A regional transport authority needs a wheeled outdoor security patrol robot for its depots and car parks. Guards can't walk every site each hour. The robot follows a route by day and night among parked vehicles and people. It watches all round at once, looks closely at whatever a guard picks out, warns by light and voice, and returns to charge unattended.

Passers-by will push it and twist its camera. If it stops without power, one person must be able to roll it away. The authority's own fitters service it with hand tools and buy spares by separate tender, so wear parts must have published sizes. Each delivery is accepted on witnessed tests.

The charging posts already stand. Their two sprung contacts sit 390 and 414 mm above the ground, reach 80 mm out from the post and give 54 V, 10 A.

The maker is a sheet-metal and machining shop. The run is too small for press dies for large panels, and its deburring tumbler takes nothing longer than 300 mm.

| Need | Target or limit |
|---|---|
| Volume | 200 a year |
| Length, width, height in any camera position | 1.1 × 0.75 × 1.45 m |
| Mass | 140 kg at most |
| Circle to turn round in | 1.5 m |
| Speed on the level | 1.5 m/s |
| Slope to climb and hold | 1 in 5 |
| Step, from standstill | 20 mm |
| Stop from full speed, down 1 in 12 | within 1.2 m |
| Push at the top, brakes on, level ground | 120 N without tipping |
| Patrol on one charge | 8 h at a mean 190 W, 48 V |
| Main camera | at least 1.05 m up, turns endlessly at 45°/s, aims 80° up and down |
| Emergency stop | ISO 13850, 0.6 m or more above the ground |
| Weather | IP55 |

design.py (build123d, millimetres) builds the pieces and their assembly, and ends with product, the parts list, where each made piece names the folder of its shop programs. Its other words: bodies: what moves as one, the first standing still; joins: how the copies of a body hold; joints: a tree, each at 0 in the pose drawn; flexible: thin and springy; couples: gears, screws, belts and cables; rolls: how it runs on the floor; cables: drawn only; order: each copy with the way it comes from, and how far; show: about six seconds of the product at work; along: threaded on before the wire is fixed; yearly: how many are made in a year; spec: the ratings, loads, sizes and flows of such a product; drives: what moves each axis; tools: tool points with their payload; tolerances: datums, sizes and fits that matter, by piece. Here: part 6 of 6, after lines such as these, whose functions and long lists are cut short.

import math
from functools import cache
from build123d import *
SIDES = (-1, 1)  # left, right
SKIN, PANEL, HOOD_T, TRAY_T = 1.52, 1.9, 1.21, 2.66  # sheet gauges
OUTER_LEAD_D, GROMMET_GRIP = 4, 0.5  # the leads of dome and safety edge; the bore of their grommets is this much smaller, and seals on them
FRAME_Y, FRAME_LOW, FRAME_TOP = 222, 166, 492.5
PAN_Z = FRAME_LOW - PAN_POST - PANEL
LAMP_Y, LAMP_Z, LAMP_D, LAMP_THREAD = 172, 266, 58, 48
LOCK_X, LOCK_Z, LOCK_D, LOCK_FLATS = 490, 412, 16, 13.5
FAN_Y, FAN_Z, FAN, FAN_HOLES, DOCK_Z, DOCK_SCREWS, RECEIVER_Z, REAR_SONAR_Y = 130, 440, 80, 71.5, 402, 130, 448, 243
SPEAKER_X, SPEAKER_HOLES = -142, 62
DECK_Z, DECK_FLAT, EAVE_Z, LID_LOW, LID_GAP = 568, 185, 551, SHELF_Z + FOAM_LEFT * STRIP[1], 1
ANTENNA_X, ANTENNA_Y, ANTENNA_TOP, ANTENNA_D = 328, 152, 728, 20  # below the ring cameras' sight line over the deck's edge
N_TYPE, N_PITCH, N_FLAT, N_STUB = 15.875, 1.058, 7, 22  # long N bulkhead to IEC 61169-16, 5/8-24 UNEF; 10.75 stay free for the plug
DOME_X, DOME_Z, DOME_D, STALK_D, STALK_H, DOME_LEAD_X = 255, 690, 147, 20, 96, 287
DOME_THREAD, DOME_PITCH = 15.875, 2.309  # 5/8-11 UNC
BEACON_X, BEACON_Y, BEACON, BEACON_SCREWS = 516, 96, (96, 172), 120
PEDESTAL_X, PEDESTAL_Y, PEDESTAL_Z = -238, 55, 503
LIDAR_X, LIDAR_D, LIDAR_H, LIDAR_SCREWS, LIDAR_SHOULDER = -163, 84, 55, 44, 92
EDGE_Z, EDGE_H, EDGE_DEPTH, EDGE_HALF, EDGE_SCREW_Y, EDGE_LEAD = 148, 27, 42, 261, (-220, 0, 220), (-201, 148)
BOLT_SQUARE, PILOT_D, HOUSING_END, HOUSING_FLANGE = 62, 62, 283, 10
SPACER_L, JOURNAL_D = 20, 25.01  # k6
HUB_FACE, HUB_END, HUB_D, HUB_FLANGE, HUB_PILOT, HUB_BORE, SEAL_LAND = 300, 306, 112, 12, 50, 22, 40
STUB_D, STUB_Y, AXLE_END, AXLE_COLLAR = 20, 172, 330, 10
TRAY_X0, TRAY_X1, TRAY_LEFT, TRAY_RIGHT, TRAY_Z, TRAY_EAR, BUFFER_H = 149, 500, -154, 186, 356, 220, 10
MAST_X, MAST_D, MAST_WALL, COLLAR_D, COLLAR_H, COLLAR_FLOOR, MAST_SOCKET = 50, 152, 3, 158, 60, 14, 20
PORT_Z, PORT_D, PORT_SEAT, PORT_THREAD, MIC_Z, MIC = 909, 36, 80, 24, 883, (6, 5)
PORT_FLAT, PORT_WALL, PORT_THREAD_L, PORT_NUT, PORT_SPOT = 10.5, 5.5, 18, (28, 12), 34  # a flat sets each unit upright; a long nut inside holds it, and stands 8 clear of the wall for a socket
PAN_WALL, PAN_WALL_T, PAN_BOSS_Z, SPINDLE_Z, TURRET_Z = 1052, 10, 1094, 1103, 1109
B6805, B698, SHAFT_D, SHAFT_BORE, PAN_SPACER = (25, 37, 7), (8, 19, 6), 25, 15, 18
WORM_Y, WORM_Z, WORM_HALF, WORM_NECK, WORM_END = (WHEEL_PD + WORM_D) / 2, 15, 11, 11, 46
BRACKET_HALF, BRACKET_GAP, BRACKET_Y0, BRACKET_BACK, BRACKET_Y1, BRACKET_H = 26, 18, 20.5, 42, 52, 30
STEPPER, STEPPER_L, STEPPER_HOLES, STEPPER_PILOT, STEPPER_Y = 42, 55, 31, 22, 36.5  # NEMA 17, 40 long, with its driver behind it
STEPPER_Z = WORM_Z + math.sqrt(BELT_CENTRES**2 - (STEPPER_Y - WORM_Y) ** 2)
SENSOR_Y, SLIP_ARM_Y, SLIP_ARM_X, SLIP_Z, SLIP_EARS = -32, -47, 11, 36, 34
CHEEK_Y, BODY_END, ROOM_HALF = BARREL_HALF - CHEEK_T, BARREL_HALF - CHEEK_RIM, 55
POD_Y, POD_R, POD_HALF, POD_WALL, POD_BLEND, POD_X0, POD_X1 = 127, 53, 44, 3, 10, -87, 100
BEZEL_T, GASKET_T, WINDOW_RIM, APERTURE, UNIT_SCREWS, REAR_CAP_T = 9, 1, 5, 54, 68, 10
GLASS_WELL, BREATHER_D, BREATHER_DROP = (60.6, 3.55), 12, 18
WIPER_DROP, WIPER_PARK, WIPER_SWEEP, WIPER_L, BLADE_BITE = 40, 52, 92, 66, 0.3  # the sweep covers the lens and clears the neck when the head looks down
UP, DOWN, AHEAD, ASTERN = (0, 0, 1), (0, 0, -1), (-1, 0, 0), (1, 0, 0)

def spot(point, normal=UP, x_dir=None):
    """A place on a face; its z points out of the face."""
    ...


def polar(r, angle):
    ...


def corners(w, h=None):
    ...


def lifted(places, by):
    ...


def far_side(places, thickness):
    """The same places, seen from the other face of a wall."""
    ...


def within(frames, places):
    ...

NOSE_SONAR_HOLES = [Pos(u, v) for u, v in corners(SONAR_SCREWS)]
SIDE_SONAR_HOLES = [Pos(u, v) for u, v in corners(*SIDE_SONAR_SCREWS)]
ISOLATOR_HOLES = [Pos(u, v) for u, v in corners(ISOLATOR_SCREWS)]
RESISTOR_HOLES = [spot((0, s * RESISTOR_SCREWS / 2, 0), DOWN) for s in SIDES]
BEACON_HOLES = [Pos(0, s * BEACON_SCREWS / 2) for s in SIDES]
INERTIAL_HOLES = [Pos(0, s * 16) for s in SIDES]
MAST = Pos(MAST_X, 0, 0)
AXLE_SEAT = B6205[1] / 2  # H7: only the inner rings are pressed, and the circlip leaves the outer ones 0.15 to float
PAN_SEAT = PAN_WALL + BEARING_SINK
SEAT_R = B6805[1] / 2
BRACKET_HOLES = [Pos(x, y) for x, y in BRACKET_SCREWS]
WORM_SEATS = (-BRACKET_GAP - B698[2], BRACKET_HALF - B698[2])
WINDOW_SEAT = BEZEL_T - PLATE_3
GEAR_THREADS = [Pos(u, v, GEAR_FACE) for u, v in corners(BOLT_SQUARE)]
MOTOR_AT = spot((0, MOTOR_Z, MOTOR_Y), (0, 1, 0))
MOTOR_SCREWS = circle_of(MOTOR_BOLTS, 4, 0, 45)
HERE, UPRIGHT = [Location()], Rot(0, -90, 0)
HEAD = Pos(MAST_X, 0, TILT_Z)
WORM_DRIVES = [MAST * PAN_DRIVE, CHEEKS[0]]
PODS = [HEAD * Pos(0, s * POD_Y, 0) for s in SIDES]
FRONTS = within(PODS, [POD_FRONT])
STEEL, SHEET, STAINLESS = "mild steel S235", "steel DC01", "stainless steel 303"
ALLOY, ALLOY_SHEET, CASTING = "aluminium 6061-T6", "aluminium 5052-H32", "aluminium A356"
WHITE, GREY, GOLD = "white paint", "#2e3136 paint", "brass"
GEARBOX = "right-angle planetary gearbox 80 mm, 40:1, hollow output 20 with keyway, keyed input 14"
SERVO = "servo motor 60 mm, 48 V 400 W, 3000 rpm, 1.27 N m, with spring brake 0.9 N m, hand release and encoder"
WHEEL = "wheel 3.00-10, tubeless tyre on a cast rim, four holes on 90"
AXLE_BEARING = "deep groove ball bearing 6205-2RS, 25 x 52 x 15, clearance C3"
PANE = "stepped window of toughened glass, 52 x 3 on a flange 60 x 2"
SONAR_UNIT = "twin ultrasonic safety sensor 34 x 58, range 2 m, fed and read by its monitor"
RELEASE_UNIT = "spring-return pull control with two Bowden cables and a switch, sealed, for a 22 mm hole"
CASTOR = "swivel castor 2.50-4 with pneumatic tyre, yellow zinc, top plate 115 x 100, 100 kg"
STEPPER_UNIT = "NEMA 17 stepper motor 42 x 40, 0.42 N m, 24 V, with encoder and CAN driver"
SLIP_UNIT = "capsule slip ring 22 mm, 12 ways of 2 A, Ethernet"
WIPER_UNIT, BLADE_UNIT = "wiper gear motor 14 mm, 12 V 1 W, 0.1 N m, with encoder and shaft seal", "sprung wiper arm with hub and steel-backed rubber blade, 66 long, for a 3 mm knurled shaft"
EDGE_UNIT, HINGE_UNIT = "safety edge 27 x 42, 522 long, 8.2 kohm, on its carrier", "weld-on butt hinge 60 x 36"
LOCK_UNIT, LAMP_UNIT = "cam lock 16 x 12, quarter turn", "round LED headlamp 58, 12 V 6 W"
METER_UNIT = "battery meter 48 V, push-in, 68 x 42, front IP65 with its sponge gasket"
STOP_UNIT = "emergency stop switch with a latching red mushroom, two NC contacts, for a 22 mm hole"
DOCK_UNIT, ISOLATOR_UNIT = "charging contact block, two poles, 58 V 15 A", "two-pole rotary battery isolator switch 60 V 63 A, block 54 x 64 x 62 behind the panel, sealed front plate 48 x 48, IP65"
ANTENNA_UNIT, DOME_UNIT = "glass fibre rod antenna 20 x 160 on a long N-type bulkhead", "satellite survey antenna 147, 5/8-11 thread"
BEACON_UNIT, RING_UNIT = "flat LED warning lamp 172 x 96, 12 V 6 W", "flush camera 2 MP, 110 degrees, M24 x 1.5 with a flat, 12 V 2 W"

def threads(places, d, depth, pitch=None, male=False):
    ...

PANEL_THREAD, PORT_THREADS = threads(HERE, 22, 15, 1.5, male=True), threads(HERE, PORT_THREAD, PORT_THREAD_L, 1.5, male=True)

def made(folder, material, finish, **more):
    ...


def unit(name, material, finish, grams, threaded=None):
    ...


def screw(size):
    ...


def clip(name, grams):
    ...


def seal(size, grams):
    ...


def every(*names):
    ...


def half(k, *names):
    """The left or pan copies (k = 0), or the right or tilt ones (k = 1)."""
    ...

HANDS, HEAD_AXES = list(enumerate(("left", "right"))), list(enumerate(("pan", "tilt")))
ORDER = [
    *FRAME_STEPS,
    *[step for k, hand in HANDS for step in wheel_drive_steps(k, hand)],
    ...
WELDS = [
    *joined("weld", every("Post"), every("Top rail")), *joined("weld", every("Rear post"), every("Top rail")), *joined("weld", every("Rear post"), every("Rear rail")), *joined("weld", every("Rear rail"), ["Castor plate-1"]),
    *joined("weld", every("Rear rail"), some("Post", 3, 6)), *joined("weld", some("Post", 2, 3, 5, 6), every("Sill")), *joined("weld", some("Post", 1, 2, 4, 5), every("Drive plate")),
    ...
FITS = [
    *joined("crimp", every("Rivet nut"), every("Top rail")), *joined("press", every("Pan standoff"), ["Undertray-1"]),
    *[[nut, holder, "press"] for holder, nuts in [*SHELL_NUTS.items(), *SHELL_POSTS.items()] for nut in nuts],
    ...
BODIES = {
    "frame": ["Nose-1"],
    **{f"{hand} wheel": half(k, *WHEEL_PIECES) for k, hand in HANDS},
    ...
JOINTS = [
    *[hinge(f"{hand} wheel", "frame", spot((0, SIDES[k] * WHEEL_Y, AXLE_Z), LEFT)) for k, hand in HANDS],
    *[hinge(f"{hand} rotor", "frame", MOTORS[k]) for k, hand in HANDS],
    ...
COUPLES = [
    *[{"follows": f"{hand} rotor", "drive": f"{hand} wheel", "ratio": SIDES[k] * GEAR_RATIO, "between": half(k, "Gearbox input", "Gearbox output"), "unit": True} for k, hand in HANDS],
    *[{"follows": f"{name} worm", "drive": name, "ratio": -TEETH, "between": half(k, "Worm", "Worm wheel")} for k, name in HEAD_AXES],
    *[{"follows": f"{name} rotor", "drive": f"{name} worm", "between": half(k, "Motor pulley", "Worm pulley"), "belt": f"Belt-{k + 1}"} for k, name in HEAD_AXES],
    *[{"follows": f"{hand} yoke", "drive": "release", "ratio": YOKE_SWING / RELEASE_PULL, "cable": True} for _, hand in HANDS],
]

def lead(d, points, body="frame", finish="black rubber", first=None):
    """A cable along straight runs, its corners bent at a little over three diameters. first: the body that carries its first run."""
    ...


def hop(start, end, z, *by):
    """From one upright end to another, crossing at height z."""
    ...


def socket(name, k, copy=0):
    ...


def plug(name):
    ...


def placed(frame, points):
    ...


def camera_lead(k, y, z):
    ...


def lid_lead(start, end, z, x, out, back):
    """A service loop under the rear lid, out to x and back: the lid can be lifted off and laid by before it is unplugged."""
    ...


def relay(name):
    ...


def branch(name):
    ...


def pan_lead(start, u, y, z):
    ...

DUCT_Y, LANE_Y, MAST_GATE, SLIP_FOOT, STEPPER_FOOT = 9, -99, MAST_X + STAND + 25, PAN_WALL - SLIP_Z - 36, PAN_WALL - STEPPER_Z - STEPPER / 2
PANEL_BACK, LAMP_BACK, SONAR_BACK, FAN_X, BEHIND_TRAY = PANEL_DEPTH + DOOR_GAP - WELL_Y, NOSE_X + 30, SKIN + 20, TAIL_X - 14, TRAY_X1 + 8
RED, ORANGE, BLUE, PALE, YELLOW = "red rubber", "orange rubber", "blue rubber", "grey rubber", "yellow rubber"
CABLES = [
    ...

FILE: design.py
    lead(5, [*hop(socket("Network switch", 2), (300, 9, 432), 469), (130, 18, 432), (LIDAR_X, -4, 432), (LIDAR_X, -4, PEDESTAL_Z)], finish=BLUE),
    # Aerials
    lead(5, lid_lead(socket("Router", 2), (ANTENNA_X, -ANTENNA_Y, DECK_Z - N_STUB), 524, 202, -76, -103)),
    lead(5, lid_lead(socket("Router", 0), (ANTENNA_X, ANTENNA_Y, DECK_Z - N_STUB), 514, 186, 89, 122)),
    lead(OUTER_LEAD_D, lid_lead(socket("Router", 1), (DOME_LEAD_X, 0, DECK_Z + STALK_H), 515, 180, 61, 33)),
    # Lamps, fans and loudspeaker; those of a kind are chained
    lead(4, [*hop(plug("headlamps"), (391, -47, 396), 424), (380, DUCT_Y, 396), (-190, DUCT_Y, 396), (-190, -LAMP_Y, 396), (-190, -LAMP_Y, LAMP_Z + 8), (LAMP_BACK, -LAMP_Y, LAMP_Z + 8)]),
    lead(4, [(LAMP_BACK, -LAMP_Y, LAMP_Z - 8), *[(-210, s * LAMP_Y, LAMP_Z - 8) for s in SIDES], (LAMP_BACK, LAMP_Y, LAMP_Z - 8)]),
    lead(4, lid_lead(plug("red beacon"), (BEACON_X, -BEACON_Y, DECK_Z + 6), 546, 268, -39, -67)),
    lead(4, lid_lead(plug("blue beacon"), (BEACON_X, BEACON_Y, DECK_Z + 6), 517, 271, 54, 74)),

    lead(3, hop(plug("fans"), (FAN_X, FAN / 2 - FAN_Y, 0), 417, (FAN_X, -60))[:-1]),
    lead(3, [(FAN_X, s * (FAN_Y - FAN / 2), FAN_Z + 30) for s in SIDES]),
    lead(4, [*hop(socket("Computer", 0), (80, -16, 0), 464, (169, 93))[:3], (80, -16, 455), (-110, -16, 455), (-110, -16, 330), (SPEAKER_X, 0, 330), (SPEAKER_X, 0, PAN_Z + PANEL + 34)]),
    # Mast: ring cameras, each with the lamp beside it, and the microphone; slip ring; pan motor
    lead(3, camera_lead(0, 22, 500)),
    lead(3, camera_lead(1, 7, 501)),
    lead(3, camera_lead(2, 3, 504)),
    lead(3, camera_lead(3, -3, 506)),
    *[lead(2, placed(MAST, hop((*polar(56, 90 * k), PORT_Z + 11), (*polar(56, 90 * k + 45), PORT_Z + 11), PORT_Z + 22))) for k in range(4)],
    lead(2, placed(MAST, [(MIC[1] - PORT_SEAT, 0, MIC_Z), (-56, 0, MIC_Z), (*polar(56, 225), MIC_Z), (*polar(56, 225), PORT_Z - PORT_FLAT)])),
    lead(4, hop(branch("head interface"), (MAST_X, -6, SLIP_FOOT), 505, (MAST_GATE, 15))),
    lead(4, hop(relay("tilt"), (MAST_X - 5, 3, SLIP_FOOT), 498, (MAST_GATE, -18))),
    lead(5, hop(socket("Network switch", 3), (MAST_X + 5, 3, SLIP_FOOT), 507, (MAST_GATE, 25)), finish=BLUE),
    lead(4, pan_lead(relay("pan"), -5, -38, 513)),
    lead(4, pan_lead(socket("Servo drive", 0, 1), 5, -22, 515), finish=PALE),
    # Head: home switches; slip ring to interface; interface to the tilt motor and, in a loop, through the tilt shaft to camera and lamp; wiper
    *[lead(2, placed(drive, [(-5, SENSOR_Y, 4), (-42, SENSOR_Y, 4), (-42, SENSOR_Y, STEPPER_Z - 8), (-42, 30, STEPPER_Z - 8), (BRACKET_HALF - STEPPER_L, 30, STEPPER_Z - 8)]), body) for drive, body in zip(WORM_DRIVES, ("frame", "pan"))],
    lead(6, [(MAST_X, 0, PAN_WALL - SLIP_Z + 19), *placed(HEAD, [(0, 0, -46), (0, 26 - CHEEK_Y, -46)])], "pan", PALE),
    lead(4, placed(HEAD, [(-26, -46, -32), (-46, -46, -32), (-46, -46, 30), (-46, 0, 30), (BRACKET_HALF - STEPPER_L, 0, 30)]), "pan"),
    *[
        lead(d, placed(HEAD, [(26, y, -32), (50 + 6 * s, y, -32), (50 + 6 * s, -12 + s * 8, -32), (0, -12 + s * 2.4, -32), (0, -12 + s * 2.4, 0), *end]), "tilt", first="pan")
        for d, s, y, end in ((3.5, 1, -54, [(0, POD_Y - 14, 0), (30, POD_Y - 14, 0), (30, POD_Y + 14, 0), (POD_X0 + 85, POD_Y + 14, 0)]), (3, -1, -44, [(0, -POD_Y, 0), (POD_X0 + 48, -POD_Y, 0)]))
    ],
    lead(2, placed(PODS[1], [(POD_X0 + 85, 0, -20), (12, 0, -20), (12, 0, -WIPER_DROP), (POD_X0 + 45, 0, -WIPER_DROP)]), "tilt"),
]


product = {
    "name": "Outdoor security patrol robot",
    "yearly": 200,
    "pieces": {
        "Top rail": made("top_rail", STEEL, GREY),
        "Post": made("post", STEEL, GREY),
        "Rear post": made("rear_post", STEEL, GREY),
        "Sill": made("sill", STEEL, GREY),
        "Rear rail": made("rear_rail", STEEL, GREY),
        "Cross tube": made("cross_tube", STEEL, GREY),
        "Horn": made("horn", STEEL, GREY),
        "Crush sleeve": made("crush_sleeve", STEEL, GREY),
        "Mast post": made("mast_post", STEEL, GREY),
        "Drive plate": made("drive_plate", STEEL, GREY),
        "Castor plate": made("castor_plate", STEEL, GREY),
        "Mast plate": made("mast_plate", STEEL, GREY),
        "Battery tray": made("battery_tray", SHEET, GREY),
        "Undertray": made("undertray", SHEET, GREY),
        "Pan standoff": {"bought": "STANDOFF M4x6"},
        "Ramp": made("ramp", SHEET, GREY),
        "Rivet nut": unit("blind rivet nut M5, flat head, sheet 0.5-3, steel", "zinc steel", "zinc steel", 2, threads([Pos(0, 0, -6.5)], 5, 5.5)),
        "Bearing housing": made("bearing_housing", ALLOY, GREY),
        "Axle": made("axle", "alloy steel 42CrMo4", "zinc steel", threads=threads([Pos(0, 0, AXLE_END)], 16, AXLE_END - HUB_END - 2, male=True)),
        "Axle spacer": made("axle_spacer", STEEL, "zinc steel"),
        "Wheel hub": made("wheel_hub", "steel C45", GREY),
        "Axle bearing inner ring": unit(AXLE_BEARING, "bearing steel 100Cr6", "steel", 40),
        "Axle bearing outer ring": unit(AXLE_BEARING, "bearing steel 100Cr6", "steel", 90),
        "Housing circlip": clip("bore circlip DIN 472 52 x 2", 8),
        "Axle seal": seal("40 x 52 x 7", 12),
        "Axle key": unit("parallel key DIN6885 A 6 x 6 x 25, steel C45", "steel C45", "steel", 7),
        "Hub washer": {"bought": "ISO7089 M16"},
        "Hub nut": {"bought": "ISO7040 M16"},
        "Housing screw": screw("ISO4762 M8x30"),
        "Wheel stud with thread lock": screw("ISO4762 M10x40"),
        "Wheel nut": {"bought": "ISO4032 M10"},
        "Gearbox": unit(GEARBOX, "aluminium", "aluminium", 3400, threads(GEAR_THREADS, 8, 16) + threads(within([MOTOR_AT], MOTOR_SCREWS), 5, 12)),
        "Gearbox output": unit(GEARBOX, "steel", "steel", 900),
        "Gearbox input": unit(GEARBOX, "steel", "steel", 150),
        "Drive motor": unit(SERVO, "aluminium", "black paint", 1500),
        "Drive rotor": unit(SERVO, "steel", "steel", 450),
        "Brake release yoke": unit(SERVO, "steel", "zinc steel", 70),
        "Motor screw": screw("ISO4762 M5x16"),
        "Rim": unit(WHEEL, "aluminium A356", "aluminium", 2200) | {"inside": "black paint"},
        "Tyre": unit(WHEEL, "rubber NR", "black rubber", 2700),
        "Wheel cap": unit("wheel centre cap 62 for a 50 bore", "ABS", "chrome", 20),
        "Castor head": unit(CASTOR, "steel", GOLD, 700),
        "Castor fork": unit(CASTOR, "steel", GOLD, 900),
        "Castor rim": unit(CASTOR, "steel", GOLD, 600),
        "Castor tyre": unit(CASTOR, "rubber NR", "black rubber", 800),
        "Castor bolt with thread lock": screw("ISO4762 M10x20"),
        "Castor nut": {"bought": "ISO4032 M10"},
        "Bumper rail": made("bumper_rail", STEEL, WHITE),
        "Bumper arm": made("bumper_arm", STEEL, WHITE),
        "Edge carrier": unit(EDGE_UNIT, "aluminium", "black anodised aluminium", 200, threads([spot((-4, y, 0), DOWN) for y in EDGE_SCREW_Y], 5, 8.5)),
        "Safety edge": unit(EDGE_UNIT, "rubber EPDM", "black rubber", 300),
        "Edge screw with thread lock": screw("ISO7380 M5x10"),
        "Arm bolt with thread lock": screw("ISO4762 M8x45"),
        "Arm nut": {"bought": "ISO4032 M8"},
        "Nose": made("nose", SHEET, WHITE),
        "Cheek": made("cheek", SHEET, WHITE),
        "Left flank": made("left_flank", SHEET, WHITE),
        "Right flank": made("right_flank", SHEET, WHITE),
        "Tail": made("tail", SHEET, WHITE),
        "Fan cowl": made("fan_cowl", SHEET, WHITE),
        "Chin baffle": made("chin_baffle", SHEET, WHITE),
        "Chin filter": unit("open-cell filter pad 82 x 34 x 5, 45 ppi, with a self-adhesive rim", "foam", "black rubber", 0.5),
        "Service well": made("service_well", SHEET, WHITE),
        "Service panel": made("service_panel", SHEET, WHITE),
        "Panel seal": made("panel_seal", "foam", "black rubber"),
        "Coaming": made("coaming", SHEET, WHITE),
        "Gutter": made("gutter", SHEET, WHITE),
        "Gutter standoff": {"bought": "STANDOFF M4x25"},
        "Gutter screw with thread lock": screw("ISO7380 M4x8"),
        "Hatch": made("hatch", SHEET, WHITE),
        "Hatch stop": made("hatch_stop", SHEET, WHITE),
        "Seam bracket": made("seam_bracket", SHEET, WHITE),
        "Lid bracket": made("lid_bracket", SHEET, WHITE),
        "Lid standoff": {"bought": "STANDOFF M4x8"},
        "Lidar seat": made("lidar_seat", SHEET, WHITE),
        "Pedestal": made("pedestal", SHEET, WHITE),
        "Pedestal seal": unit("self-adhesive EPDM sponge strip 10 x 2, 102 long", "foam", "black rubber", 0.3),
        "Lidar cap": made("lidar_cap", SHEET, WHITE),
        "Lidar bezel": made("lidar_bezel", "ASA", "white plastic"),
        "Sonar plate": made("sonar_plate", SHEET, WHITE),
        "Fixed leaf": unit(HINGE_UNIT, "mild steel S235", WHITE, 14),
        "Moving leaf": unit(HINGE_UNIT, "mild steel S235", WHITE, 12),
        "Lock barrel": unit(LOCK_UNIT, "zinc", "chrome", 12, threads(HERE, LOCK_D, 12, 1, male=True)),
        "Lock plug": unit(LOCK_UNIT, "zinc", "chrome", 9, threads([spot((0, 0, -14.1), DOWN)], 4, 7)),
        "Lock cam": unit("cranked cam for a cam lock, 39 long", "zinc steel", "zinc steel", 10),
        "Cam screw with thread lock": screw("ISO7380 M4x6"),
        "Thin nut": unit("panel nut M16 x 1", "brass", "nickel", 3, threads([Pos(0, 0, 3)], 16, 3, 1)),
        "Shell clinch nut": {"bought": "CLINCH M4"},
        "Cap clinch nut": {"bought": "CLINCH M3"},
        "Pedestal screw with thread lock": screw("ISO7380 M4x8"),
        "Cap screw with thread lock": screw("ISO7380 M4x8"),
        "Bezel screw": screw("ISO7380 M3x8"),
        "Lidar": unit("outdoor navigation lidar 270 degrees, with a field output, 24 V 6 W, Ethernet", "aluminium", "black plastic", 420, threads([spot((u, v, 0), DOWN) for u, v in corners(LIDAR_SCREWS)], 4, 10)),
        "Lidar screw with thread lock": screw("ISO7380 M4x8"),
        "Headlamp": unit(LAMP_UNIT, "aluminium", "chrome", 90, threads(HERE, LAMP_THREAD, 14, 1.5, male=True)),
        "Headlamp lens": unit(LAMP_UNIT, "PC", "clear", 5),
        "Lamp nut": unit("lock nut M48 x 1.5", "PA6", "black plastic", 6, threads([Pos(0, 0, 5)], LAMP_THREAD, 5, 1.5)),
        "Nose sonar": unit("twin ultrasonic safety sensor 56 x 56, range 2 m, fed and read by its monitor", "ABS", "#dcdcd8 plastic", 60, threads(lifted(NOSE_SONAR_HOLES, -SKIN), 3, 9)),
        "Side sonar": unit(SONAR_UNIT, "ABS", "#dcdcd8 plastic", 45, threads(lifted(SIDE_SONAR_HOLES, -SKIN), 3, 9)),
        "Rear sonar": unit(SONAR_UNIT, "ABS", "#dcdcd8 plastic", 45, threads(lifted(SIDE_SONAR_HOLES, -SKIN), 3, 9)),
        "Sonar screw": screw("ISO7380 M3x8"),
        "Battery meter": unit(METER_UNIT, "ABS", "#4a4442 plastic", 45),
        "Meter gasket": unit(METER_UNIT, "foam", "black rubber", 0.2),
        "Fan": unit("filter fan 80 x 80 x 25, 12 V 2 W", "PBT-GF30", "black plastic", 90, threads([Pos(u, v) for u, v in corners(FAN_HOLES)], 4, 12)),
        "Fan screw": screw("ISO7380 M4x10"),
        "Emergency stop body": unit(STOP_UNIT, "PA6", "yellow plastic", 42, PANEL_THREAD),
        "Emergency stop button": unit(STOP_UNIT, "PA6", "red plastic", 14),
        "Panel nut": unit("panel nut M22 x 1.5", "PA6", "grey plastic", 4, threads([Pos(0, 0, 5)], 22, 5, 1.5)),
        "Dock block": unit(DOCK_UNIT, "PA6-GF30 V0", "black plastic", 110, threads([spot((s * DOCK_SCREWS / 2, 0, 0), DOWN) for s in SIDES], 5, 10)),
        "Dock contact": unit(DOCK_UNIT, "copper", "nickel", 27),
        "Dock receiver": unit("infrared docking receiver, 5 V 0.1 W, RS-485, for a 22 mm hole", "PC", "#2a2528 plastic", 20, PANEL_THREAD),
        "Dock screw with thread lock": screw("ISO7380 M5x10"),
        "Shell screw with thread lock": screw("ISO7380 M5x16"),
        "Body sealant": unit("polyurethane seam sealant, from a 310 ml cartridge", "rubber PU", "grey rubber", 170),
        "Belly pan": made("belly_pan", ALLOY_SHEET, GREY),
        "Pan gasket": unit("self-adhesive EPDM sponge strip 10 x 6, 1500 long", "foam", "black rubber", 13),
        "Pan screw with thread lock": screw("ISO7380 M4x6"),
        "Loudspeaker": unit("weatherproof loudspeaker 78 x 78 x 34, 8 ohm, 10 W", "steel", "black paint", 220, threads([spot((u, v, 0), DOWN) for u, v in corners(SPEAKER_HOLES)], 4, 9)),
        "Speaker screw with thread lock": screw("ISO7380 M4x10"),
        "Brake resistor": unit("aluminium-clad brake resistor 6.8 ohm, 300 W", "aluminium", "aluminium", 620, threads(RESISTOR_HOLES, 4, 10)),
        "Resistor screw with thread lock": screw("ISO7380 M4x10"),
        "Battery": unit("lithium iron phosphate battery 48 V 40 Ah, 15 cells, full at 54 V, with protection board, thermistors, CAN, 50 A main fuse and a charge port with 15 A fuse", "steel", "#23324d paint", 18000),
        "Battery pad": unit("self-adhesive EPDM sponge strip 9 x 5, 80 long", "foam", "black rubber", 1),
        "Battery clamp": made("battery_clamp", STEEL, "zinc steel"),
        "Clamp screw with thread lock": screw("ISO4762 M6x10"),
        "Battery door": made("battery_door", SHEET, WHITE),
        "Door seal": made("door_seal", "foam", "black rubber"),
        "Door standoff": {"bought": "STANDOFF M4x5"},
        "Door screw with thread lock": screw("ISO7380 M4x6"),
        "Rubber buffer": unit("rubber buffer 16 x 10, M5 stud and M5 socket", "rubber NR", "black rubber", 8, threads(HERE, 5, 15, male=True) + threads([Pos(0, 0, BUFFER_H)], 5, 7)),
        "Electronics tray": made("electronics_tray", ALLOY_SHEET, "aluminium"),
        "Tray grommet": unit("rubber grommet for a 22 mm hole, 2.5 mm panel", "rubber EPDM", "black rubber", 3),
        "Tray screw with thread lock": screw("ISO7380 M5x8"),
        "Computer": unit("fanless navigation computer 24 V 60 W, Ethernet, CAN, audio amplifier", "aluminium", "black anodised aluminium", 2200),
        "Servo drive": unit("servo drive 48 V 15 A, 35 A peak, CAN, quick-stop input, two-channel safe torque off and safe torque limit, encoder output, brake output with its own supply, and brake chopper set to 56 V", "aluminium", "#2b2f36 paint", 450),
        "Converter": unit("dc-dc converter 48 V to 24 V 15 A and 12 V 5 A", "aluminium", "aluminium", 950),
        "Network switch": unit("Ethernet switch with power over Ethernet, 24 V 5 W", "aluminium", "#3d4f6b paint", 300),
        "Router": unit("cellular and wireless router with satellite receiver, 24 V 8 W", "aluminium", "#3d4f6b paint", 350),
        "Video recorder": unit("video recorder and image module, 24 V 15 W", "aluminium", "black paint", 550),
        "Contactor": unit("two-pole dc contactor 48 V 100 A with a mirror contact, 24 V coil with suppressor", "PA6 V0", "black plastic", 390),
        "Precharge module": unit("precharge module with ideal diode, 80 V 60 A, inrush 5 A", "aluminium", "black anodised aluminium", 120),
        "Safety relay": unit("configurable two-channel safety relay 24 V 5 W with a speed monitor for two encoders, feedback input, instant and delayed outputs", "PA6 V0", "yellow plastic", 340),
        "Slope sensor": unit("two-channel safety inclinometer with gyro, PL d, switching at 5 and 15 degrees, 24 V 1 W", "aluminium", "yellow paint", 90),
        "Sonar monitor": unit("two-channel safety monitor for six twin ultrasonic sensors, PL d, switched fields, response 0.1 s, 24 V 4 W, RS-485", "PA6 V0", "yellow plastic", 180),
        "Fuse block": unit("fuse block 58 V: 30 A slow for the drives, 15 A converter, 1 A meter", "PA6 V0", "black plastic", 150),
        "Branch fuse block": unit("fuse block 32 V, eight ways: 5 A computer, 3 A network, 2 A each for safety relay, sonar monitor, brakes, head interface, pan and tilt", "PA6 V0", "black plastic", 130),
        "Charge diode": unit("ideal diode module 58 V 20 A", "aluminium", "black anodised aluminium", 90),
        "Tray clinch nut": {"bought": "CLINCH M4"},
        "Unit screw with thread lock": screw("ISO7380 M4x8"),
        "Chassis board": made("chassis_board", "FR4", "green plastic"),
        "Standoff": {"bought": "STANDOFF M3x10"},
        "Board screw": screw("ISO7380 M3x8"),
        "Isolator": unit(ISOLATOR_UNIT, "PA6 V0", "black plastic", 220, threads(lifted(ISOLATOR_HOLES, -SKIN), 4, 12)),
        "Isolator plate": unit(ISOLATOR_UNIT, "PA6", "yellow plastic", 14),
        "Isolator screw with thread lock": screw("ISO7380 M4x16"),
        "Isolator knob": unit(ISOLATOR_UNIT, "PA6", "red plastic", 10),
        "Charging socket": unit("charging socket, two poles, 58 V 15 A, IP67, 22 mm hole", "brass", "nickel", 45, PANEL_THREAD),
        "Brake release control": unit(RELEASE_UNIT, "brass", "nickel", 110, PANEL_THREAD),
        "Brake release handle": unit(RELEASE_UNIT, "PA6-GF30", "yellow plastic", 8),
        "Front lid": made("front_lid", ALLOY_SHEET, WHITE),
        "Rear lid": made("rear_lid", ALLOY_SHEET, WHITE),
        "Lid seal": unit("self-adhesive EPDM sponge strip 10 x 6, 2400 long", "foam", "#e4e4e2 rubber", 22),
        "Lid doubler": made("lid_doubler", ALLOY_SHEET, "aluminium"),
        "Lid screw with thread lock": screw("ISO7380 M4x10"),
        "Antenna foot": unit(ANTENNA_UNIT, "brass", "nickel", 110, threads(HERE, N_TYPE, N_STUB, N_PITCH, male=True)),
        "Antenna rod": unit(ANTENNA_UNIT, "glass fibre", "white plastic", 40),
        "Antenna nut": unit("panel nut 5/8-24 UNEF", "brass", "nickel", 3, threads([Pos(0, 0, 3)], N_TYPE, 3, N_PITCH)),
        "Dome stalk": made("dome_stalk", ALLOY, WHITE, threads=threads([Pos(0, 0, STALK_H + 18)], DOME_THREAD, 13, DOME_PITCH, male=True)),
        "Stalk screw with thread lock": screw("ISO4762 M8x20"),
        "Satellite dome": unit(DOME_UNIT, "ASA", "white plastic", 340, threads([spot((0, 0, 0), DOWN)], DOME_THREAD, 20, DOME_PITCH)),
        "Dome band": unit(DOME_UNIT, "rubber EPDM", "dark grey rubber", 8),
        "Grommet": unit("sealing rubber grommet for a 10 mm hole, 2 mm panel and 4 mm lead", "rubber EPDM", "#d8d8d8 rubber", 1),
        "Deck box": made("deck_box", "ASA", "white plastic"),
        "Box insert": {"bought": "INSERT M4x8"},
        "Inertial unit": unit("inertial unit with compass, 5 V 0.1 W, CAN", "ABS", "black plastic", 40, threads(far_side(INERTIAL_HOLES, 0), 4, 10)),
        "Box screw": screw("ISO7380 M4x8"),
        "Beacon pad": unit(BEACON_UNIT, "rubber EPDM", "black rubber", 50),
        "Beacon body": unit(BEACON_UNIT, "aluminium", "chrome", 180, threads(far_side(BEACON_HOLES, -6), 4, 10)),
        "Red lens": unit(BEACON_UNIT, "PC", "#c8283c plastic", 60),
        "Blue lens": unit(BEACON_UNIT, "PC", "#2a55a8 plastic", 60),
        "Beacon screw with thread lock": screw("ISO7380 M4x16"),
        "Mast collar": made("mast_collar", ALLOY, WHITE),
        "Mast seal": made("mast_seal", "foam", "#e4e4e2 rubber"),
        "Mast tube": made("mast_tube", ALLOY, WHITE),
        "Mast top": made("mast_top", ALLOY, WHITE),
        "Mast band": unit("rubber trim band, 3 mm cord, for a 152 tube", "rubber EPDM", "black rubber", 4),
        "Mast screw with thread lock": screw("ISO4762 M8x25"),
        "Ring shell": made("ring_shell", CASTING, WHITE),
        "Ring screw": screw("ISO4762 M5x16"),
        "Ring camera": unit(RING_UNIT, "aluminium", "black plastic", 45, PORT_THREADS),
        "Ring lens": unit(RING_UNIT, "glass", "#8d949b plastic", 1),
        "Ring lamp": unit("flush infrared lamp, M24 x 1.5 with a flat, 12 V 1 W", "aluminium", "#2a2528 plastic", 35, PORT_THREADS),
        "Port nut": unit("long panel nut M24 x 1.5, 28 across flats, 12 high", "brass", "nickel", 23, threads([Pos(0, 0, PORT_NUT[1])], PORT_THREAD, PORT_NUT[1], 1.5)),
        "Microphone": unit("waterproof electret microphone capsule 6 x 5, -42 dB", "aluminium", "black plastic", 0.4),
        "Head washer": {"bought": "ISO7089 M8", "finish": "stainless steel"},
        "Head spring washer": unit("spring lock washer DIN 7980 8, 8.1 x 12.7 x 2, A2", "stainless spring steel 301", "stainless steel", 1.2),
        "Head screw": screw("ISO4762 M8x25"),
        "Pan base": made("pan_base", CASTING, WHITE),
        "Base O-ring": {"bought": "ORING 145x1.5"},
        "Access plug": unit("push-in blanking plug for a 12 mm bore", "rubber EPDM", "black rubber", 1),
        "Pan spacer": made("pan_spacer", ALLOY, "aluminium"),
        "Pan spindle": made("pan_spindle", STAINLESS, "stainless steel"),
        "Pan plate": made("pan_plate", ALLOY, WHITE),
        "Neck O-ring": {"bought": "ORING 109x1.5"},
        "Head bearing inner ring": {"bought": "BEARING 6805"},
        "Head bearing outer ring": {"bought": "BEARING 6805"},
        "Pan circlip": clip("spiral retaining ring without lugs for a 37 bore, 3.25 x 1.5, groove 39 x 1.6", 4),
        "Pan seal": seal("28 x 37 x 4", 3),
        "Spindle screw": screw("ISO4762 M5x12"),
        "Neck screw": screw("ISO10642 M5x16"),
        "Slip ring arm": made("slip_ring_arm", SHEET, "zinc steel"),
        "Arm clinch nut": {"bought": "CLINCH M3"},
        "Slip ring": unit(SLIP_UNIT, "ABS", "black plastic", 30),
        "Slip ring rotor": unit(SLIP_UNIT, "ABS", "black plastic", 10),
        "Rotor sleeve": unit("rubber sleeve 10 x 15, 9 long", "rubber EPDM", "black rubber", 1),
        "Slip ring screw": screw("ISO7380 M3x8"),
        "Slip arm screw with thread lock": screw("ISO7380 M3x8"),
        "Worm wheel": unit("throated worm wheel, module 1, 50 teeth, for a right-hand worm 14, bore 25 H7, CuSn12", "phosphor bronze", "bronze", 130),
        "Wheel spacer": made("wheel_spacer", STAINLESS, "stainless steel"),
        "Tolerance ring": unit("corrugated tolerance ring 23 x 25 x 6, split to clip into its groove, slips at 10 N m", "stainless spring steel 301", "stainless steel", 1) | {"flexible": True},
        "Home collar": made("home_collar", ALLOY, "aluminium"),
        "Collar screw with thread lock": screw("ISO4026 M4x5"),
        "Shaft circlip": clip("shaft circlip DIN 471 25 x 1.2, groove 23.9 x 1.3", 1.8),
        "Home magnet": {"bought": "MAGNET 3x2"},
        "Home sensor": unit("Hall home switch, 5 to 24 V", "ABS", "black plastic", 3),
        "Sensor screw": screw("ISO4762 M3x12"),
        "Worm bracket": made("worm_bracket", ALLOY, "aluminium"),
        "Bracket dowel": {"bought": "ISO2338 4x16"},
        "Worm": made("worm", "alloy steel 42CrMo4", "steel"),
        "Worm shim": unit("shim ring DIN 988 13 x 19, picked from 0.1 to 0.5", "steel", "steel", 0.4),
        "Worm bearing inner ring": {"bought": "BEARING 698"},
        "Worm bearing outer ring": {"bought": "BEARING 698"},
        "Motor plate": made("motor_plate", ALLOY_SHEET, "aluminium"),
        "Plate screw": screw("ISO4762 M3x8"),
        "Stepper screw with thread lock": screw("ISO4762 M3x6"),
        "Stepper": unit(STEPPER_UNIT, "steel", "black paint", 270, threads([Pos(u, v) for u, v in corners(STEPPER_HOLES)], 3, 4.5)),
        "Stepper rotor": unit(STEPPER_UNIT, "steel", "steel", 70),
        "Worm pulley": unit("timing pulley GT2, 40 teeth, 6 mm belt, bore 8", "aluminium 6061", "aluminium", 15, threads([spot((9, 0, 3.5), ASTERN)], 4, 5)),
        "Motor pulley": unit("timing pulley GT2, 20 teeth, 6 mm belt, bore 5", "aluminium 6061", "aluminium", 6, threads([spot((8, 0, 3.5), ASTERN)], 4, 5.5)),
        "Pulley screw with thread lock": screw("ISO4026 M4x5"),
        "Belt": unit("timing belt GT2, 6 wide, endless, 140 long", "rubber CR", "black rubber", 1.1) | {"flexible": True},
        "Pan bracket screw with thread lock": screw("ISO4762 M4x20"),
        "Head body": made("head_body", CASTING, WHITE),
        "Tilt cheek": made("tilt_cheek", ALLOY, WHITE),
        "Cheek O-ring": {"bought": "ORING 130x1.5"},
        "Tilt shaft": made("tilt_shaft", STAINLESS, "stainless steel"),
        "Cable bush": unit("push-in cable bush for a 12 mm hole", "TPE", "black rubber", 0.3),
        "Tilt seal": seal("25 x 35 x 4", 3),
        "Wave washer": clip("wave spring washer for bearing 6805, 36.6 x 31.5 x 0.4, free height 3.8, 60 N", 0.9),
        "Cheek screw": screw("ISO4762 M4x12"),
        "Tilt bracket screw with thread lock": screw("ISO4762 M4x20"),
        "Stop screw with thread lock": screw("ISO4762 M4x8"),
        "Stop nut": {"bought": "ISO4032 M4"},
        "Head interface": unit("video encoder with lamp and wiper driver, 24 V 6 W, Ethernet and CAN", "aluminium", "black anodised aluminium", 70, threads(far_side(BRACKET_HOLES, 0), 4, 12)),
        "Lamp housing": made("lamp_housing", "aluminium 6063-T6", WHITE),
        "Camera housing": made("camera_housing", "aluminium 6063-T6", WHITE),
        "End gasket": made("end_gasket", "silicone", "#e4e4e2 rubber"),
        "Housing hub": made("housing_hub", ALLOY, "aluminium"),
        "Hub screw with thread lock": screw("ISO7380 M4x12"),
        "Hub set screw with thread lock": screw("ISO4026 M6x12"),
        "Lamp bezel": made("lamp_bezel", ALLOY, WHITE),
        "Camera bezel": made("camera_bezel", ALLOY, WHITE),
        "Infrared lamp": unit("infrared lamp module, 12 V 10 W", "aluminium", "#55565c plastic", 220),
        "Zoom camera": unit("zoom camera block 4 MP, 20 x, 12 V 5 W", "aluminium", "black plastic", 300),
        "Module screw with thread lock": screw("ISO4762 M3x10"),
        "Tie rod with thread lock": screw("ROD M3x200"),
        "Window O-ring": {"bought": "ORING 56x2"},
        "Lamp window": unit(PANE, "glass", "clear", 30),
        "Camera window": unit(PANE, "glass", "clear", 30),
        "Lamp frame": made("lamp_frame", ALLOY_SHEET, "black anodised aluminium"),
        "Camera frame": made("camera_frame", ALLOY_SHEET, "black anodised aluminium"),
        "Frame screw with thread lock": {"bought": "ISO10642 M3x8", "finish": "blackened stainless steel"},
        "Wiper motor": unit(WIPER_UNIT, "steel", "steel", 28, threads([Pos(0, 0, WINDOW_SEAT)], 8, WINDOW_SEAT, 0.75, male=True)),
        "Wiper shaft": unit(WIPER_UNIT, "steel", "steel", 2),
        "Wiper hub": unit(BLADE_UNIT, "stainless steel 304", "stainless steel", 4),
        "Wiper arm": unit(BLADE_UNIT, "stainless spring steel 301", "stainless steel", 1.2) | {"flexible": True},
        "Wiper blade": unit(BLADE_UNIT, "rubber EPDM", "black rubber", 1),
        "Rear cap": made("rear_cap", ALLOY, WHITE),
        "Breather": unit("membrane vent plug M12 x 1.5, IP67", "PA6", "#e4e4e2 plastic", 2, threads(HERE, BREATHER_D, REAR_CAP_T, 1.5, male=True)),
        "Tie nut": screw("ISO4032 M3"),
        "Left hood": made("left_hood", ALLOY_SHEET, WHITE),
        "Right hood": made("right_hood", ALLOY_SHEET, WHITE),
        "Hood spacer": unit("spacer sleeve 3.2 x 6 x 6, nylon", "PA6", "white plastic", 0.2),
        "Hood screw with thread lock": screw("ISO4762 M3x6"),
        "Roof screw with thread lock": screw("ISO7380 M3x12"),
    },
    "bodies": BODIES,
    # Fittings on the lids, the mast's flanges, the ring's ports, the housings' hubs and screws through the head's walls are also bedded in sealant, and the folded pieces' open corners welded
    "joins": WELDS + FITS,
    "joints": JOINTS,
    "couples": COUPLES,
    "drives": [
        *[{"joint": f"{hand} wheel", "by": half(k, "Drive motor", "Drive rotor"), "rated": 43, "peak": 110, "speed": 450, "brake": True} for k, hand in HANDS],
        *[{"joint": name, "by": half(k, "Stepper", "Stepper rotor"), "rated": 5, "peak": 8, "speed": (60, 40)[k]} for k, name in HEAD_AXES],
        {"joint": "wiper", "by": every("Wiper motor", "Wiper shaft"), "rated": 0.1, "peak": 0.2, "speed": 180},
    ],
    "tools": [{"on": "Camera window-1", "at": list((FRONTS[1] * Pos(0, 0, BEZEL_T - 1)).position), "payload_kg": 0}],
    "rolls": {"along": AHEAD, "wheels": [[f"{hand} {wheel}", f"{tyre}-{k + 1}"] for wheel, tyre in (("wheel", "Tyre"), ("castor wheel", "Castor tyre")) for k, hand in HANDS]},
    # Every lead holds its return and ends in a keyed plug; plugs and cable ties are left out
    # Rails
    #   48 V, 35 A: battery (15 cells, 40 Ah, full at 54 V) with its 50 A fuse, two-pole isolator, fuse block, on 2 x 6 mm2. Every load lies behind the isolator
    #   Charge, 10 A: dock block and charging socket, each through its own ideal diode (so neither makes the other live), to the battery's charge port (15 A fuse), on 2 x 1.5 mm2
    #   48 V drives, 30 A slow fuse: two-pole contactor, precharge module, then both servo drives (10 A each from the battery), on 2 x 4 mm2
    #     The module fills the drives' capacitors at 5 A before it passes full current, and its diode keeps all braking current from battery, fuse block and isolator
    #     At 56 V the left drive's chopper feeds the brake resistor: 460 W (300 W without end) against 425 W at the hardest stop, also with a full or frozen battery
    #   24 V, 15 A: converter (15 A fuse) to the branch fuse block; all its loads at once take 240 W, 10 A
    #     5 A: computer with loudspeaker, 70 W. 3 A: network switch, and through it router, recorder with the ring, and lidar, 46 W
    #     2 A each: safety relay with slope sensor and contactor coil, 9 W; sonar monitor, 4 W; brakes, through the relay's delayed contacts, 14 W; head interface, through the slip ring, 22 W
    #     2 A each, through the relay's instant contacts: pan motor, 36 W; tilt motor and wiper, through the slip ring, 37 W
    #   12 V, 5 A: converter to the chassis board (5 A fuse), which takes 3 A
    # Loads
    #   Drive motors (11 A, 33 A peak) and their brakes: servo drives, orange cable 4 x 2.5 + 2 x 0.5 mm2; encoders: servo drives, green cable
    #   The yellow cable between each drive and the safety relay carries quick stop, safe torque off, torque limit, the brake's supply and the encoder's signals
    #   Pan motor (1.5 A): its own driver on CAN; pan home switch: that driver's input
    #   Tilt motor (1.5 A), its home switch, zoom camera, infrared lamp and wiper motor: head interface, behind the slip ring (each 24 V branch on two pairs of 2 A ways, Ethernet on four)
    #   Headlamps, red and blue warning lamps, fans: four switched outputs of the chassis board
    #   Sonars: sonar monitor; its distances and the docking receiver: the board's two RS-485 ports; inertial unit, battery and servo drives: its CAN ports; battery meter: fuse block, 1 A
    #   Ring cameras, lamps and microphone: video recorder; lidar: network switch; rod antennas and dome: router; loudspeaker: computer
    # Stopping
    #   Inputs of the safety relay: stop button, safety edge, sonar monitor, slope sensor, both wheel encoders, the lidar's field output, the brake release's switch and the contactor's mirror contact. The board reads its state
    #   Its instant outputs cut the head drives and have the wheel drives brake at 0.2 g. At standstill, or at once if they don't slow, its delayed outputs take the torque off in two channels and cut the brakes' supply
    #   Only the stop button and a fault also drop the contactor; the relay won't start again unless the mirror contact shows that it opened
    #   Brakes and drives give 36 N m a wheel at most in a stop: 0.28 g, or 0.33 g with the gears' drag, where 0.4 g would lift the castors. They hold 400 N against 315 on 15 degrees
    #   The relay picks speed limit and field by slope and direction. The sonars, 257 and 326 above the ground, guard what lies under the lidar's plane, and the tail. Stops below take 0.15 s to react and leave the drag out:
    #     up to 5 degrees, ahead: 1.65 m/s with 1.2 m clear ahead of the edge; it stops in 0.97 m
    #     5 to 15 degrees, ahead: 0.5 m/s with the same field; it stops in 0.69 m. Over 15 degrees it stands
    #     in close quarters, astern and turning on the spot: 0.2 m/s at the wheels, with 0.5 m clear of each side that leads; the tail's corner stops in 0.3 m
    #     with a field not clear, up to 5 degrees: 0.05 m/s, ahead only; it stops in 8 mm, and the edge gives 12 after it has switched
    #     docking: the rear field is muted over the last 0.5 m, at 0.05 m/s and with the drives limited to 12 N m a wheel, 115 N in all
    #   While the edge is pressed it lets the robot creep astern only, if the rear field is clear
    #   Without power the handle behind the hatch lifts both brakes for as long as it is held; the robot then rolls by hand
    "cables": CABLES,
    "tolerances": {  # bearing seats and journals
        "Bearing housing": {"datums": [[45, 0, FRAME_Y], [PILOT_D / 2, 0, FRAME_Y - 5]], "features": [{"at": [AXLE_SEAT, 0, FRAME_Y + 8], "size": "H7", "ra": 1.6}]},
        "Axle": {"features": [{"at": [JOURNAL_D / 2, 0, FRAME_Y + 8], "size": "js6", "ra": 0.8}]},
        "Pan base": {"features": [{"at": [SEAT_R, 0, PAN_SEAT + 4], "size": "JS7", "ra": 1.6}]},
        "Pan spindle": {"features": [{"at": [SHAFT_D / 2, 0, PAN_SEAT + 4], "size": "js6", "ra": 0.8}]},
        "Tilt cheek": {"features": [{"at": [SEAT_R, 0, -5], "size": "H7", "ra": 1.6}]},
        "Tilt shaft": {"features": [{"at": [SHAFT_D / 2, 0, -5], "size": "js6", "ra": 0.8}]},
        "Worm bracket": {"features": [{"at": [BRACKET_HALF - 3, WORM_Y + B698[1] / 2, WORM_Z], "size": "JS7", "ra": 1.6}]},
        "Worm": {"features": [{"at": [B698[0] / 2, 0, z + 3], "size": "js6", "ra": 0.4} for z in WORM_SEATS]},
    },
    "order": ORDER,
    "show": [
        {"move": {"roll": 500, "pan": 60}, "seconds": 1.5},
        {"move": {"pan": -120, "tilt": 45}, "seconds": 1.5},
        {"move": {"tilt": -50, "wiper": -WIPER_SWEEP}, "seconds": 1},
        {"move": {"roll": 1000, "pan": 0, "tilt": 0, "wiper": 0}, "seconds": 2},
    ],
    "spec": {"grams": 120000, "volts": 48, "watts": 190, "run_hours": 8, "ip": 55, "use": "vehicle, outdoor"},
}
